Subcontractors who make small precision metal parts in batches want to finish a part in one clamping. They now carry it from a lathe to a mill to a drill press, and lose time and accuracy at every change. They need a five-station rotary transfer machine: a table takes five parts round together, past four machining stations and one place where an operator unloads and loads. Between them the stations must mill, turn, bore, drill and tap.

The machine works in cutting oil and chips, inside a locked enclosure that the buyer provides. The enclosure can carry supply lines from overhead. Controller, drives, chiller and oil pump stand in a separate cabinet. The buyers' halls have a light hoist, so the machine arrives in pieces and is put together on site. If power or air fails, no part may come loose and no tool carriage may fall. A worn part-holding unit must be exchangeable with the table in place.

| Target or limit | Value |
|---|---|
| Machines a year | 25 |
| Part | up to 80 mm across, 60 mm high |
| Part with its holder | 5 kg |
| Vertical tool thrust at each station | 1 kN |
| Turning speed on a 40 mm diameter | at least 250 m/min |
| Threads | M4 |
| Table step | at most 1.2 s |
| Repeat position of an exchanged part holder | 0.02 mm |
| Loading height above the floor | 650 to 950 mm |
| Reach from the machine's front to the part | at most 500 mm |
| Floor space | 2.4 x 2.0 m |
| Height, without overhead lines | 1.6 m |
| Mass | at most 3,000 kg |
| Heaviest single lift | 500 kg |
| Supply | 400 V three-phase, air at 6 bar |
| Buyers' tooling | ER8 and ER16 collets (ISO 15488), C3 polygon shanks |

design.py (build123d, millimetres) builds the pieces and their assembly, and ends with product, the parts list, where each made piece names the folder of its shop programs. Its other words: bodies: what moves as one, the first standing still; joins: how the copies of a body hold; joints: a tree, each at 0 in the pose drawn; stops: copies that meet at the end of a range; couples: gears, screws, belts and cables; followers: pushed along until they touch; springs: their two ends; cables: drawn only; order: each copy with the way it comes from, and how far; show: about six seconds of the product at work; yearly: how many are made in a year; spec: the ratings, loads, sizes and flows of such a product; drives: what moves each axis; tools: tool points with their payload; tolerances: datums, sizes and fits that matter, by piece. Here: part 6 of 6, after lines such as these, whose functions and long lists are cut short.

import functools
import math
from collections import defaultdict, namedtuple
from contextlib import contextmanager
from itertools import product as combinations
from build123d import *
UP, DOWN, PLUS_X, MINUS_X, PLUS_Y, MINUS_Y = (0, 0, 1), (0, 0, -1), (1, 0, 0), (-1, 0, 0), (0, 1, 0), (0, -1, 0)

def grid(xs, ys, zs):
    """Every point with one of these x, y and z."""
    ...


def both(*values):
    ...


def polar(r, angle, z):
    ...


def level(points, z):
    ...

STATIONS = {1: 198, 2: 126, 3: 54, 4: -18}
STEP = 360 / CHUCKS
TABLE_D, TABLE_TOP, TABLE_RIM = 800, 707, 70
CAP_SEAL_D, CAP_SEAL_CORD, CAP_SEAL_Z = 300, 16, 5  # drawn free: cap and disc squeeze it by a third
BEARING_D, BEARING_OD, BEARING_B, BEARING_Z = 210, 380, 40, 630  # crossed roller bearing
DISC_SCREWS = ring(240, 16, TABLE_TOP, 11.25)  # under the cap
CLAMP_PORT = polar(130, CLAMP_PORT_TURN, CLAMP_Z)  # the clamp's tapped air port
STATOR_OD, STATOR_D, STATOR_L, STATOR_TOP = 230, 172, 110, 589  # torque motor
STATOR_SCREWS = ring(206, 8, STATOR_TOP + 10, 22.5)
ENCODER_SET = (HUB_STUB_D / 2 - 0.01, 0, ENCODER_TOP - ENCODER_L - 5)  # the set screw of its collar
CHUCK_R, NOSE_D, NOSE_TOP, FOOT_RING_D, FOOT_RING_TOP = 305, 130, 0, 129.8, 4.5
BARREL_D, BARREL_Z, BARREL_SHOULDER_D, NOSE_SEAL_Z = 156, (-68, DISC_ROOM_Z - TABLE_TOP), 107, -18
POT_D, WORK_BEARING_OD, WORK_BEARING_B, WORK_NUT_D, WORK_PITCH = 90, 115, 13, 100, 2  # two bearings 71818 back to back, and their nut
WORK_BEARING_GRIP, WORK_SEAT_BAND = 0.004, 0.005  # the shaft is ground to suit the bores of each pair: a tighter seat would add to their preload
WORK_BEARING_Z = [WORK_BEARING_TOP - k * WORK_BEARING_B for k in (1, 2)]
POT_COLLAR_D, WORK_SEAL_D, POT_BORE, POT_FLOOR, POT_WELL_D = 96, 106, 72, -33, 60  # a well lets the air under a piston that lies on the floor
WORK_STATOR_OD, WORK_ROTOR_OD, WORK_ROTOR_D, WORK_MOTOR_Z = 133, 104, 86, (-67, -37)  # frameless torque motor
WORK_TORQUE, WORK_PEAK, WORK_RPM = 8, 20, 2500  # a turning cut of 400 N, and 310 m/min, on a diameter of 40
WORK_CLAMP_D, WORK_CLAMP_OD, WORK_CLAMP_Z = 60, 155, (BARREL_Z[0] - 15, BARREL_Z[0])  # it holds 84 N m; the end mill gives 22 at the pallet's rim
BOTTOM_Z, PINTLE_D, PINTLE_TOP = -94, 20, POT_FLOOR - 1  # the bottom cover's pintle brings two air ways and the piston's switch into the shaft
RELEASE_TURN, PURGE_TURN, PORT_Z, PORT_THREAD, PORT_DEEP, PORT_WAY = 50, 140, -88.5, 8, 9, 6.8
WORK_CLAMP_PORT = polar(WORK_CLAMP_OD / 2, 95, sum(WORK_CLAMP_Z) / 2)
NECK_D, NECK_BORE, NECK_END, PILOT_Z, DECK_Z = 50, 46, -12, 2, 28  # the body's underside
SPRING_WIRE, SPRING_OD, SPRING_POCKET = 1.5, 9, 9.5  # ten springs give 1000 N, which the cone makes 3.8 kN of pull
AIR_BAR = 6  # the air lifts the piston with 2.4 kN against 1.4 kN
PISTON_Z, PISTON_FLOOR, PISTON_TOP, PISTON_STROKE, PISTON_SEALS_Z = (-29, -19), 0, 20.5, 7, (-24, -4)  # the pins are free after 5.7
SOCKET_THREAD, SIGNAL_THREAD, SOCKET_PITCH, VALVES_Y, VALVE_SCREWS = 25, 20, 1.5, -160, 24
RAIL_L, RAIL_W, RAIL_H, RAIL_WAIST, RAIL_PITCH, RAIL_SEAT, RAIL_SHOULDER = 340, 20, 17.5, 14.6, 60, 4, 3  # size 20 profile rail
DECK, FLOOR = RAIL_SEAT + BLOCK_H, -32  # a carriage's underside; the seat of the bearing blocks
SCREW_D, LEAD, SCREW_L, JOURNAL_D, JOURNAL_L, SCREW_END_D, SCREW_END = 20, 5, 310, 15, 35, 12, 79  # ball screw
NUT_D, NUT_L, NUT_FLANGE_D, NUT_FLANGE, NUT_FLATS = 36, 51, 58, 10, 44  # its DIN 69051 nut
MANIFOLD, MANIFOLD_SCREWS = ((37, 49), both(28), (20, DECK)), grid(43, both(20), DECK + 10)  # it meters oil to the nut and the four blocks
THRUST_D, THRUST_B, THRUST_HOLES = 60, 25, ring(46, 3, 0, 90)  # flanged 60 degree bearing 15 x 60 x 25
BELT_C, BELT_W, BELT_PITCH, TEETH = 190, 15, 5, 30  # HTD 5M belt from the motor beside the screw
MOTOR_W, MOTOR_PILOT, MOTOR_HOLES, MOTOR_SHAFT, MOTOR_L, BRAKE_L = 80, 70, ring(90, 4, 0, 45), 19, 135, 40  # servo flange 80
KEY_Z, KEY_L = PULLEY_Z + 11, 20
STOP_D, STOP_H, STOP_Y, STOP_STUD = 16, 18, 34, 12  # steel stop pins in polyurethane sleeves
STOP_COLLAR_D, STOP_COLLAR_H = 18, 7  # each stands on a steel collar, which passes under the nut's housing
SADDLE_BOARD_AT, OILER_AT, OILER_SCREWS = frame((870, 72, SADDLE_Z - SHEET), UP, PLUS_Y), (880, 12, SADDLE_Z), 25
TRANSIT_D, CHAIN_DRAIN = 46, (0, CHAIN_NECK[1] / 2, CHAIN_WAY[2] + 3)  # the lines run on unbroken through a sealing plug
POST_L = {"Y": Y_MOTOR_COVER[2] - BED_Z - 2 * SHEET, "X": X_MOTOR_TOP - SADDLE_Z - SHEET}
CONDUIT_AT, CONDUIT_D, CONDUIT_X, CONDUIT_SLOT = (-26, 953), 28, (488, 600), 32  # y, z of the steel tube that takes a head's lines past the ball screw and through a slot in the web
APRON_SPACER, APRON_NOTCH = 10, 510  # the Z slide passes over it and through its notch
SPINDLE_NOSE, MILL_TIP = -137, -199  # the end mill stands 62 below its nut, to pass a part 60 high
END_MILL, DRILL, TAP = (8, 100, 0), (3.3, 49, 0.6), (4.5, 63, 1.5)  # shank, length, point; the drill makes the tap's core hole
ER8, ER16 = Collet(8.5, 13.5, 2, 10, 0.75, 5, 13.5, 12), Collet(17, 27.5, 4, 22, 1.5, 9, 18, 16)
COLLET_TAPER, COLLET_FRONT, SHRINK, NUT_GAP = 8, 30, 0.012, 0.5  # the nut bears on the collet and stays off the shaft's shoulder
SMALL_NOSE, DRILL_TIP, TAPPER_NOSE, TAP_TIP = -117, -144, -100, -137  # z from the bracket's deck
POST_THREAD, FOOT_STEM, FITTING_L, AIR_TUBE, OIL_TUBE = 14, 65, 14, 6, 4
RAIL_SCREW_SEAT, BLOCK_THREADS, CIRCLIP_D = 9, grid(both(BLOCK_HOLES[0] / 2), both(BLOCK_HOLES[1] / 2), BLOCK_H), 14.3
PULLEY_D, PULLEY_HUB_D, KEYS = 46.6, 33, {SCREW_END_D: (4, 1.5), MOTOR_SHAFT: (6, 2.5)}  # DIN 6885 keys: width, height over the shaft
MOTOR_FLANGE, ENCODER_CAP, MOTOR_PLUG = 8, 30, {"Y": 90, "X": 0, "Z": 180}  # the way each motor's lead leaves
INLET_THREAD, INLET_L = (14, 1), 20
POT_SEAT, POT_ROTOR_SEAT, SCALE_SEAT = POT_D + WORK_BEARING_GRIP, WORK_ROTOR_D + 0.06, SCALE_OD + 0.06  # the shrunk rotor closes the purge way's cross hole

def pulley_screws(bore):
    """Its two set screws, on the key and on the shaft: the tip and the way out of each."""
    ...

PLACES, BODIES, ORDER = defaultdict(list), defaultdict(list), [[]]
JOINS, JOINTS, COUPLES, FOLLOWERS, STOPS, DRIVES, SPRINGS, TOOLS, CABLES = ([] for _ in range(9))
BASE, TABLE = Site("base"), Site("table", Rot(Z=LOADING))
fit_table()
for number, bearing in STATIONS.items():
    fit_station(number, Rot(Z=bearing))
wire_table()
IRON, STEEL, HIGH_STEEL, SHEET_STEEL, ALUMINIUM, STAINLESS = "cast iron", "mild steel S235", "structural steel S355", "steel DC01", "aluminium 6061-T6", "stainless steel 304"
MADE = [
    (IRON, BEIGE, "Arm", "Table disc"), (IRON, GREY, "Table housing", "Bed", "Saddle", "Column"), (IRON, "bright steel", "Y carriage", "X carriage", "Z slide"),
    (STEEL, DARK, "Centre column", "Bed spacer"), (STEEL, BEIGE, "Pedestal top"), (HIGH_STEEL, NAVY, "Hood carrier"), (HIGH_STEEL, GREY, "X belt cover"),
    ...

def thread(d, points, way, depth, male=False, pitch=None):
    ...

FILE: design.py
def bought(name, material, finish, grams, *threads, **words):
    return {"bought": name, "material": material, "finish": finish, "grams": grams, **({"threads": sum(threads, [])} if threads else {}), **words}


def post(length):
    return bought(f"hexagon standoff M5 x {length}, female both ends", "free-cutting steel 11SMnPb30", "zinc steel", round(0.39 * length), thread(5, [(0, 0, length)], UP, POST_THREAD), thread(5, ORIGIN, DOWN, POST_THREAD))


def pulley(bore, grams):
    screws = [thread(5, [Vector(0, 0, tip[2]) + Vector(way) * PULLEY_HUB_D / 2], way, PULLEY_HUB_D / 2 - max(tip[:2])) for tip, way in pulley_screws(bore)]
    return bought(f"timing pulley HTD 5M, {TEETH} teeth, {BELT_W} mm belt, bore {bore}, keyway", "aluminium 6061", "aluminium", grams, *screws)


def nose_thread(er, nose=0, male=False):
    return thread(er.thread, [(0, 0, nose + er.mouth)], DOWN, er.nut - er.mouth + NUT_GAP * male, male, er.pitch)


ORIGIN, HARD, BLACK = [(0, 0, 0)], "bearing steel", "#161616 paint"
STANDARDS = {"Cap screw": "ISO4762", "Button screw": "ISO7380", "Countersunk screw": "ISO10642", "Set screw": "ISO4026", "Washer": "ISO7089", "Dowel": "ISO2338", "Nut": "ISO4032", "Standoff": "STANDOFF", "Clinch stud": "STUD"}
TABLE_BEARING, TORQUE_MOTOR = "rotary table bearing with crossed rollers, sealed on both sides and greased for life, bore 210, outside 380, 40 high, 281 kN", "frameless torque motor 230 x 110, 400 V 5.3 A, 65 N m without water cooling, 250 N m peak, with thermistor"
TABLE_ENCODER = "absolute hollow-shaft angle encoder, bore 60, 5 V 1 W"
AIR_UNION = "rotary union with slip ring, spigot 45: one air way 10 bar, 16 rings 630 V 15 A, 14 rings for signals and 24 V, with five fitted sets of leads and tubes"
WORK_MOTOR = f"frameless torque motor {WORK_STATOR_OD} x 30, 400 V 4.5 A, {WORK_TORQUE} N m, {WORK_PEAK} N m peak, {WORK_RPM} rpm, with thermistor"
WORK_BEARING, WORK_ENCODER = "sealed angular contact bearing 71818, 25 degrees, 90 x 115 x 13, preloaded in pairs, 19 kN", "absolute inductive ring encoder 22 x 50, two-wire, 12 V 1 W"
WORK_COUPLING = "keyed hybrid connector M17, 630 V 14 A, IP 67: socket with foot, and plug, with crimp contacts that go in after threading"
BALL_SCREW, THRUST_BEARING = f"ball screw and nut {SCREW_D} x {LEAD}, thread {SCREW_L} long, 15.2 kN", "flanged double-row angular contact bearing 60 degrees, 15 x 60 x 25"
SERVO = "AC servo motor, flange 80, 400 V 750 W, 2.39 N m, with absolute encoder and potted hybrid lead"
BRAKE_SERVO = f"{SERVO} and spring brake 24 V 12 W, 3.2 N m"
MILLING, DRILLING = "water-cooled motor spindle 100 mm, 400 V 6 kW, 30000 rpm, collet ER16", "water-cooled motor spindle 68 mm, 400 V 2.3 kW, 45000 rpm, collet ER8, with coolant couplings"
TAPPING = "servo tapping spindle, 400 V 700 W, 6000 rpm, collet ER8, with encoder"
TURNING, BORING = "quick-change unit C3 with turning head and insert DCMT 11T3", "quick-change unit C3 with solid carbide boring bar 12, reach 62, shrunk into a steel shank, and insert DCMT 0702"
BOUGHT = {
    **{name: {"bought": f"{STANDARDS[kind]} {size}"} for name in PLACES for kind, _, size in [name.rpartition(" ")] if kind in STANDARDS and size[-1].isdigit()},
    **{name: {"bought": f"diamond locating pin {name.split()[-1]}, shank p6, head f6, hardened and ground", "material": "tool steel", "finish": "bright steel"} for name in PLACES if name.startswith("Diamond pin")},
    "Button screw M8x16": {"bought": "ISO7380 M8x16", "finish": "blackened steel"},
    "Cap screw M8x35": {"bought": "ISO4762 M8x35", "finish": "zinc steel"},
    "Cap screw M10x16": {"bought": "ISO4762 M10x16", "finish": "grey steel"},
    "Set screw M8x10": {"bought": "ISO4026 M8x10", "finish": "zinc steel"},
    "Insert M5": {"bought": "INSERT M5x5"},
    **{name: {"bought": f"ORING {bore - 5}x3", "material": "rubber NBR"} for name, bore in (("O-ring", POT_BORE), ("Neck O-ring", NECK_BORE), ("Housing seal", NOSE_D))},
    "Floating bearing outer ring": {"bought": "BEARING 6002"},
    "Floating bearing inner ring": {"bought": "BEARING 6002"},
    "Flange nut M5": bought("flange nut M5, DIN 6923", STEEL, "zinc steel", 1.8, thread(5, ORIGIN, DOWN, 5)),
    "Weld stud M5x12": bought("weld stud M5 x 12, ISO 13918 PT, stainless", STAINLESS, "stainless steel", 1.7, thread(5, [(0, 0, -2)], UP, 10, True)),
    "Weld stud M8x40": bought("weld stud M8 x 40, ISO 13918 PT, steel 4.8", STEEL, "copper plated steel", 13, thread(8, [(0, 0, -2)], UP, 38, True)),
    "Post M5x85": post(POST_L["Y"]),
    "Post M5x95": post(POST_L["X"]),
    "Grommet": bought("rubber grommet for a 25 mm hole, 25 x 19, 2 mm panel", "rubber", "black rubber", 3, flexible=True),
    "Roof transit": bought("cable entry plate with strain relief, 30 x 54, for a 2 mm panel, ten ways with membranes", "rubber NBR", "black rubber", 16, flexible=True),
    "Chain transit": bought(f"cable entry plug with strain relief, IP 65, for a {TRANSIT_D} mm bore, twelve ways with membranes", "rubber NBR", "black rubber", 28),
    "Conduit bush": bought(f"push-on end sleeve for a {CONDUIT_D} mm conduit", "rubber NBR", "black rubber", 2),
    "Earth lug": bought("crimp ring terminal M5, 1.5-2.5 mm2", "copper", "tin", 1),
    "Spacer M5x10": bought(f"aluminium round spacer M5 x {APRON_SPACER}, plain, outside 10", "aluminium 6061", "aluminium", 1.5),
    "Air inlet": bought(f"push-in bulkhead union M14 x 1, {AIR_TUBE} mm tube, 10 bar", "brass C360", "nickel", 28, thread(INLET_THREAD[0], ORIGIN, UP, INLET_L, True, INLET_THREAD[1])),
    "Cable bush": bought("push-in cable grommet for a 25 mm bore, 15 long", "rubber NBR", "black rubber", 5),
    "Levelling foot": bought("levelling screw M20 x 55 with pad 60, 25 kN", "steel C45", "zinc steel", 330, thread(20, [(0, 0, FOOT_STEM)], UP, FOOT_STEM - 10, True)),
    "Air fitting": bought(f"push-in fitting M8 with sealing ring, {AIR_TUBE} mm tube, 10 bar", "brass C360", "nickel", 7, thread(PORT_THREAD, ORIGIN, UP, 6, True)),
    "Socket": bought("keyed hybrid motor socket M23 with coding pins, thread M25 x 1.5, 630 V 30 A", "zinc", "nickel", 55, thread(SOCKET_THREAD, ORIGIN, UP, 10, True, SOCKET_PITCH)),
    "Signal socket": bought("keyed signal socket M17, 17 poles, thread M20 x 1.5, 60 V 3.6 A", "zinc", "nickel", 35, thread(SIGNAL_THREAD, ORIGIN, UP, 10, True, SOCKET_PITCH)),
    "Valve terminal": bought("valve terminal with bus node and two 3/2 solenoid valves with pressure switches, 24 V 3 W, 8 bar", "aluminium 6061", "grey plastic", 230),
    "Work valves": bought("valve terminal with bus node and one sensor input, two 3/2 solenoid valves with pressure switches, and a purge valve with regulator and seat-check switch, 24 V 1.5 W, 8 bar, IP 65",
                          "aluminium 6061", "grey plastic", 240),
    "Work socket": bought(WORK_COUPLING, "zinc", "nickel", 45),
    "Work plug": bought(WORK_COUPLING, "zinc", "nickel", 35),
    "Piston switch": bought("inductive proximity switch 4 x 25, range 2.5, face tight to 10 bar, 24 V 0.2 W", STAINLESS, "stainless steel", 2),
    "Work clamp": bought(f"spring-applied ring clamp for a {WORK_CLAMP_D} mm shaft, 84 N m, air release 6 bar", "steel C45", "nickel", 1650,
                         thread(PORT_THREAD, [WORK_CLAMP_PORT], Vector(WORK_CLAMP_PORT[:2]).normalized(), PORT_DEEP)),
    "Oil distributor": bought("oil distributor, three outlets, with three-wire pressure switch 24 V 0.5 W", "brass C360", "brass", 150, thread(5, grid(both(OILER_SCREWS), 0, 0), DOWN, 10)),
    "Oil manifold": bought("metering oil manifold, one inlet, five outlets", "aluminium 6061", "aluminium", 35, thread(5, level(MANIFOLD_SCREWS, DECK), UP, DECK - MANIFOLD[2][0])),
    "Table bearing outer ring": bought(TABLE_BEARING, HARD, "ground steel", 11895),

    "Table bearing inner ring": bought(TABLE_BEARING, HARD, "ground steel", 9405, thread(12, level(DISC_SCREWS, BEARING_Z + BEARING_B), UP, BEARING_B)),
    "Cap seal": bought(f"soft foam cord {CAP_SEAL_CORD}, closed-cell NBR, spliced to a ring", "foam", "black rubber", 35),
    "V-ring": bought("V-ring seal, spliced, for a 276 mm shaft", "rubber FKM", "black rubber", 80, flexible=True),
    "Table stator": bought(TORQUE_MOTOR, "electrical steel M270-35A", "blackened steel", 13000, thread(6, level(STATOR_SCREWS, STATOR_TOP), UP, 15), thread(6, level(STATOR_SCREWS, STATOR_TOP - STATOR_L), DOWN, 15)),
    "Table rotor": bought(TORQUE_MOTOR, "steel C45", "bright steel", 4900),
    "Ring clamp": bought("spring-applied ring clamp for a 200 mm shaft, 800 N m, air release 6 bar", "steel C45", "nickel", 7700, thread(PORT_THREAD, [CLAMP_PORT], DOWN, PORT_DEEP)),
    "Table encoder": bought(TABLE_ENCODER, "aluminium 6061", "grey paint", 650),
    "Table encoder shaft": bought(TABLE_ENCODER, "stainless steel 420", "stainless steel", 450, thread(5, [ENCODER_SET], MINUS_X, 12)),
    "Air union": bought(AIR_UNION, "aluminium 6061", "aluminium", 1900),
    "Air union shaft": bought(AIR_UNION, STAINLESS, "stainless steel", 1900),
    "Work stator": bought(WORK_MOTOR, "electrical steel M270-35A", "blackened steel", 950),
    "Work rotor": bought(WORK_MOTOR, "steel C45", "bright steel", 600),
    "Work bearing outer ring": bought(WORK_BEARING, HARD, "ground steel", 150),
    "Work bearing inner ring": bought(WORK_BEARING, HARD, "ground steel", 130),
    "Work lock nut": bought(f"thin precision lock nut M{POT_D} x {WORK_PITCH}", "steel C45", "blackened steel", 100, thread(POT_D, [(0, 0, WORK_BEARING_Z[1])], UP, WORK_BEARING_Z[1] - WORK_MOTOR_Z[1] - 1, False, WORK_PITCH)),
    "Work encoder": bought(WORK_ENCODER, "FR4", "green", 14),
    "Work encoder ring": bought(WORK_ENCODER, "FR4", "green", 9),
    "Shaft seal": bought(f"lip seal {POT_COLLAR_D} x {WORK_SEAL_D} x 4", "rubber FKM", "black rubber", 6, flexible=True),
    "Rotary seal": bought(f"rotary piston seal for a {PINTLE_D} mm bore, PTFE ring on a rubber ring, 10 bar", "rubber FKM", "black rubber", 0.6),
    "Chuck spring": bought(f"compression spring {SPRING_WIRE} x {SPRING_OD}, free length 63.4, 20 active coils, 6.1 N/mm, ends closed and ground, shot-peened valve spring wire", "spring steel", "blackened steel", 7),
    "Rail": bought(f"profile rail 20, {RAIL_L} long", HARD, "ground steel", 750),
    "Guide block": bought("ball guide block for profile rail 20, standard, 17.8 kN", HARD, "ground steel", 300, thread(5, BLOCK_THREADS, UP, 6)),
    "Ball screw": bought(BALL_SCREW, HARD, "bright steel", 790, thread(SCREW_D, ORIGIN, UP, SCREW_L, True, LEAD), thread(JOURNAL_D, [(0, 0, JOURNAL_L)], UP, 12, True, 1)),
    "Ball nut": bought(BALL_SCREW, HARD, "grey steel", 338, thread(SCREW_D, [(0, 0, NUT_FLANGE)], UP, NUT_L, False, LEAD)),
    "Thrust bearing outer ring": bought(THRUST_BEARING, HARD, "ground steel", 350),
    "Thrust bearing inner ring": bought(THRUST_BEARING, HARD, "ground steel", 80),
    "Lock nut": bought("precision lock nut M15 x 1", "steel C45", "blackened steel", 18, thread(JOURNAL_D, [(0, 0, THRUST_B)], DOWN, 8, False, 1)),
    "Circlip": bought("external circlip 15 x 1, DIN 471", "spring steel", "blackened steel", 0.7, flexible=True),
    "Key": bought(f"parallel key A 4 x 4 x {KEY_L}, DIN 6885", "steel C45", "bright steel", 2.4),
    "Stop": bought(f"stop pin {STOP_D} x {STOP_H}, steel 12.9 in a 2 mm polyurethane sleeve, on a collar {STOP_COLLAR_D} x {STOP_COLLAR_H}, stud M8 x {STOP_STUD}", "alloy steel 42CrMo4", "#d8a030 plastic", 28, thread(8, ORIGIN, UP, STOP_STUD, True)),
    "Screw pulley": pulley(SCREW_END_D, 98),
    "Motor pulley": pulley(MOTOR_SHAFT, 84),
    "Belt": bought(f"timing belt HTD 5M, {BELT_W} wide, endless, {2 * BELT_C + TEETH * BELT_PITCH} long", "rubber", "black rubber", 27, flexible=True),
    "Servo": bought(SERVO, "aluminium 6061", BLACK, 2400, thread(6, MOTOR_HOLES, UP, MOTOR_FLANGE)),
    "Servo shaft": bought(SERVO, "steel C45", "bright steel", 225),
    "Brake servo": bought(BRAKE_SERVO, "aluminium 6061", BLACK, 3200, thread(6, MOTOR_HOLES, UP, MOTOR_FLANGE)),
    "Brake servo shaft": bought(BRAKE_SERVO, "steel C45", "bright steel", 225),
    "Cable chain": bought("closed two-axis cable chain 60 x 58, three links", "PA6-GF30", "#2a2a2c plastic", 260),
    "Milling spindle": bought(MILLING, "steel C45", BLACK, 12500),
    "Milling spindle shaft": bought(MILLING, "alloy steel 42CrMo4", "bright steel", 660, nose_thread(ER16, SPINDLE_NOSE, True)),
    "End mill collet": bought(f"shrink-fit collet ER16, ISO 15488 taper, bore {END_MILL[0]}", "tool steel", "bright steel", 22),
    "Collet nut ER16": bought("collet nut ER16, M22 x 1.5", "alloy steel 42CrMo4", "bright steel", 22, nose_thread(ER16)),
    "Spindle collar": bought(MILLING, STAINLESS, "stainless steel", 310),
    "Spindle plug": bought(MILLING, "zinc", "nickel", 45),
    "End mill": {"bought": "solid carbide end mill 8 x 100 with relieved neck, reach 62", "material": "tungsten carbide", "finish": "grey steel"},
    "Drilling spindle": bought(DRILLING, "steel C45", BLACK, 3700),
    "Drilling spindle shaft": bought(DRILLING, "alloy steel 42CrMo4", "bright steel", 206, nose_thread(ER8, SMALL_NOSE, True)),
    "Drill collet": bought(f"shrink-fit collet ER8, ISO 15488 taper, bore {DRILL[0]}", "tool steel", "bright steel", 3.2),
    "Collet nut ER8": bought("collet nut ER8, M10 x 0.75", "alloy steel 42CrMo4", "bright steel", 13, nose_thread(ER8)),
    "Spindle band": bought(DRILLING, "aluminium 6061", "#77777a paint", 12),
    "Coolant coupling": bought(DRILLING, "acetal (POM)", "#f04858 plastic", 5),
    "Coolant nipple": bought(DRILLING, "brass C360", "nickel", 16),
    "Drill": {"bought": "solid carbide drill 3.3 x 49", "material": "tungsten carbide", "finish": "grey steel"},
    "Tapping spindle": bought(TAPPING, "aluminium 6061", "#222222 paint", 3500),
    "Tapping spindle shaft": bought(TAPPING, "alloy steel 42CrMo4", "bright steel", 164, nose_thread(ER8, TAPPER_NOSE, True)),
    "Tap collet": bought(f"shrink-fit collet ER8, ISO 15488 taper, bore {TAP[0]}", "tool steel", "bright steel", 2.4),
    "Servo plug": bought(TAPPING, "zinc", "nickel", 120),
    "Tap": {"bought": "solid carbide machine tap M4 x 63, shank 4.5, DIN 371", "material": "tungsten carbide", "finish": "grey steel"},
    "Turning unit": bought(TURNING, "alloy steel 42CrMo4", "blackened steel", 700),
    "Turning unit ring": bought(TURNING, "alloy steel 42CrMo4", "bright steel", 40),
    "Turning tool": bought(TURNING, "alloy steel 42CrMo4", "#303032 paint", 260),
    "Turning insert": bought(TURNING, "cermet", "gold", 2.8),
    "Boring unit": bought(BORING, "alloy steel 42CrMo4", "blackened steel", 700),
    "Boring unit ring": bought(BORING, "alloy steel 42CrMo4", "bright steel", 40),
    "Boring bar": bought(BORING, "tungsten carbide", "grey steel", 420),  # with its steel shank
    "Boring insert": bought(BORING, "tungsten carbide", "grey steel", 1.6),
}


CLEAR_Z = (50, 5, 5, 68)  # each head clears a part 60 high before the table turns


def units(**axes):
    return {f"{axis}{n}": to[n - 1] for axis, to in axes.items() for n in STATIONS}


def spindles(turns):
    return {joint["name"]: 360 * turns for joint in JOINTS if "spindle" in joint["name"]}


product = {
    "name": "Five-station CNC rotary transfer machine",
    "yearly": 25,
    "pieces": {name: {"folder": name.lower().replace(" ", "_"), "material": material, "finish": finish} for material, finish, *names in MADE for name in names} | BOUGHT,
    "bodies": dict(BODIES),
    # Every screw of a slide, a head or the table takes threadlocker, for which no join is listed
    "joins": JOINS,
    # The controller's limits lie 2 mm inside the stops, and keep the heads clear of each other and of the table; the ranges are the stops'
    "joints": JOINTS,
    "stops": STOPS,
    "couples": COUPLES,
    "followers": FOLLOWERS,
    "springs": SPRINGS,
    "drives": DRIVES,
    "tools": TOOLS,
    # The work bearings' seat lies within 90 js4
    "tolerances": {"Chuck cylinder": {"features": [{"at": [0, POT_SEAT / 2, WORK_BEARING_Z[0]], "size": [round(limit - WORK_BEARING_GRIP, 3) for limit in both(WORK_SEAT_BAND)]}]}},
    # The machine runs only inside an enclosure with locked doors, which carries the nozzles for the cutting oil. Its cabinet holds main switch, fuses, drives,
    # chiller and oil pump. Stop buttons and door locks first brake the axes, then remove the drives' torque and the 24 V, so that brakes and clamps fall in;
    # without power the drives short their motors. From there come:
    # - 400 V servo channels, each through a 30 A socket of its own in the pedestal: table motor 5.3 A (21 A peak), 10 mm cable of 1.5 mm2; Y motors 2.4 A (7 A peak),
    #   10 mm hybrid leads; work spindles 4.5 A (11 A peak), 8 mm hybrid cables of 1 mm2 with two-wire encoders, through the slip ring and a plug under the disc
    # - 400 V through each chain, without a break: X and Z motors as Y; milling spindle 12 A (24 A peak), 12 mm cable of 2.5 mm2; drilling spindles 5 A (10 A peak),
    #   9 mm cables of 1 mm2; tapping spindle 2 A, 8 mm cable, and 6 mm for its encoder
    # - 5 V 0.2 A: the table's encoder, by its 6 mm cable to the pedestal's socket for signals
    # - 24 V 1 A to each terminal board, fused there, with a command and a report line: in a saddle it feeds the Z brake (0.5 A) and reports the oil pressure switch; in the
    #   pedestal it feeds the valve terminal and, through the slip ring, the five work spindles' valves (0.45 A in all), and reports the table clamp's pressure switch; a bus
    #   cable, 4 mm on the table, works all valves and reads their switches and the pistons' (2.5 mm leads)
    # - earth: a 2.5 mm2 wire to a stud of its own outside the pedestal and in each saddle, a wire from the pedestal to its socket plate, and a core in each motor's cable
    # - air at 6 bar from the pedestal's inlet: one valve releases the table's clamp, the other feeds the union. Each work spindle's own valves release its clamp and its
    #   chuck, blow its teeth clean at the loading place (3 bar, 1.2 at the nozzles) and then check its seat at 0.5 bar. A chuck is turned and cut on only if its pressure
    #   stands and its piston's switch has not tripped; one that the controller knows to be empty goes round unpurged, and no unit works on it
    # - water at 22 C, 2 l/min, through the chains of the first and the fourth unit to the spindles' jackets and back
    # - oil through each chain to the ball nuts and guide blocks; the table's bearing is sealed and greased, and no oil comes near its clamp
    # The cables end in the chains, at the backs of the sockets and at the motors and spindles
    "cables": CABLES,
    "order": ORDER[0],
    "show": [
        {"move": {"chuck 1": PISTON_STROKE} | units(Z=CLEAR_Z), "seconds": 0.6},
        {"move": {"chuck 1": 0}, "seconds": 0.3},
        {"move": {"index": STEP}, "seconds": 1},
        {"move": units(Y=(0, -25, -57, 30), X=(-50, 36, -36, -45), Z=(-10, -35, -62, 62)) | spindles(3) | {"C1": 60, "C2": 1080, "C3": 1080}, "seconds": 1},
        {"move": units(Y=(20, -25, -57, 30), X=(50, 36, -36, -45), Z=(-10, -80, -86, 44)) | spindles(7) | {"C2": 2880, "C3": 2880, "C4": 90, "C5": 360}, "seconds": 1.3},
        {"move": units(Y=(0, 0, 0, 0), X=(0, 0, 0, 0), Z=CLEAR_Z) | spindles(10) | {"C1": 0, "C2": 3600, "C3": 3600, "C4": 0}, "seconds": 0.9},
        {"move": {"index": 2 * STEP}, "seconds": 1},
    ],
    "spec": {
        "grams": 2_650_000,
        "volts": 400,
        "loads": [{"on": f"{name}-1", "newtons": 1000, "way": [0, 0, 1]} for name in ("Milling bracket", "Planing plate", "Slotting block", "Drilling bracket")]
        + [{"on": "Pallet-2", "newtons": 1000, "way": [0, 0, -1]}, {"in": "Chuck cylinder-1", "bar": AIR_BAR}],
        # From a work spindle's fitting to the room under its piston; the way there runs through bought valves, tubes and union
        "flows": [{"of": "air", "bar": AIR_BAR, "bore": 4, "in": TABLE.point(Vector(CHUCK_R, 0, TABLE_TOP) + polar(BARREL_D / 2 + FITTING_L - 3, RELEASE_TURN, PORT_Z)),
                   "out": TABLE.point((CHUCK_R, 0, TABLE_TOP + POT_FLOOR + 1))}],
    },
}
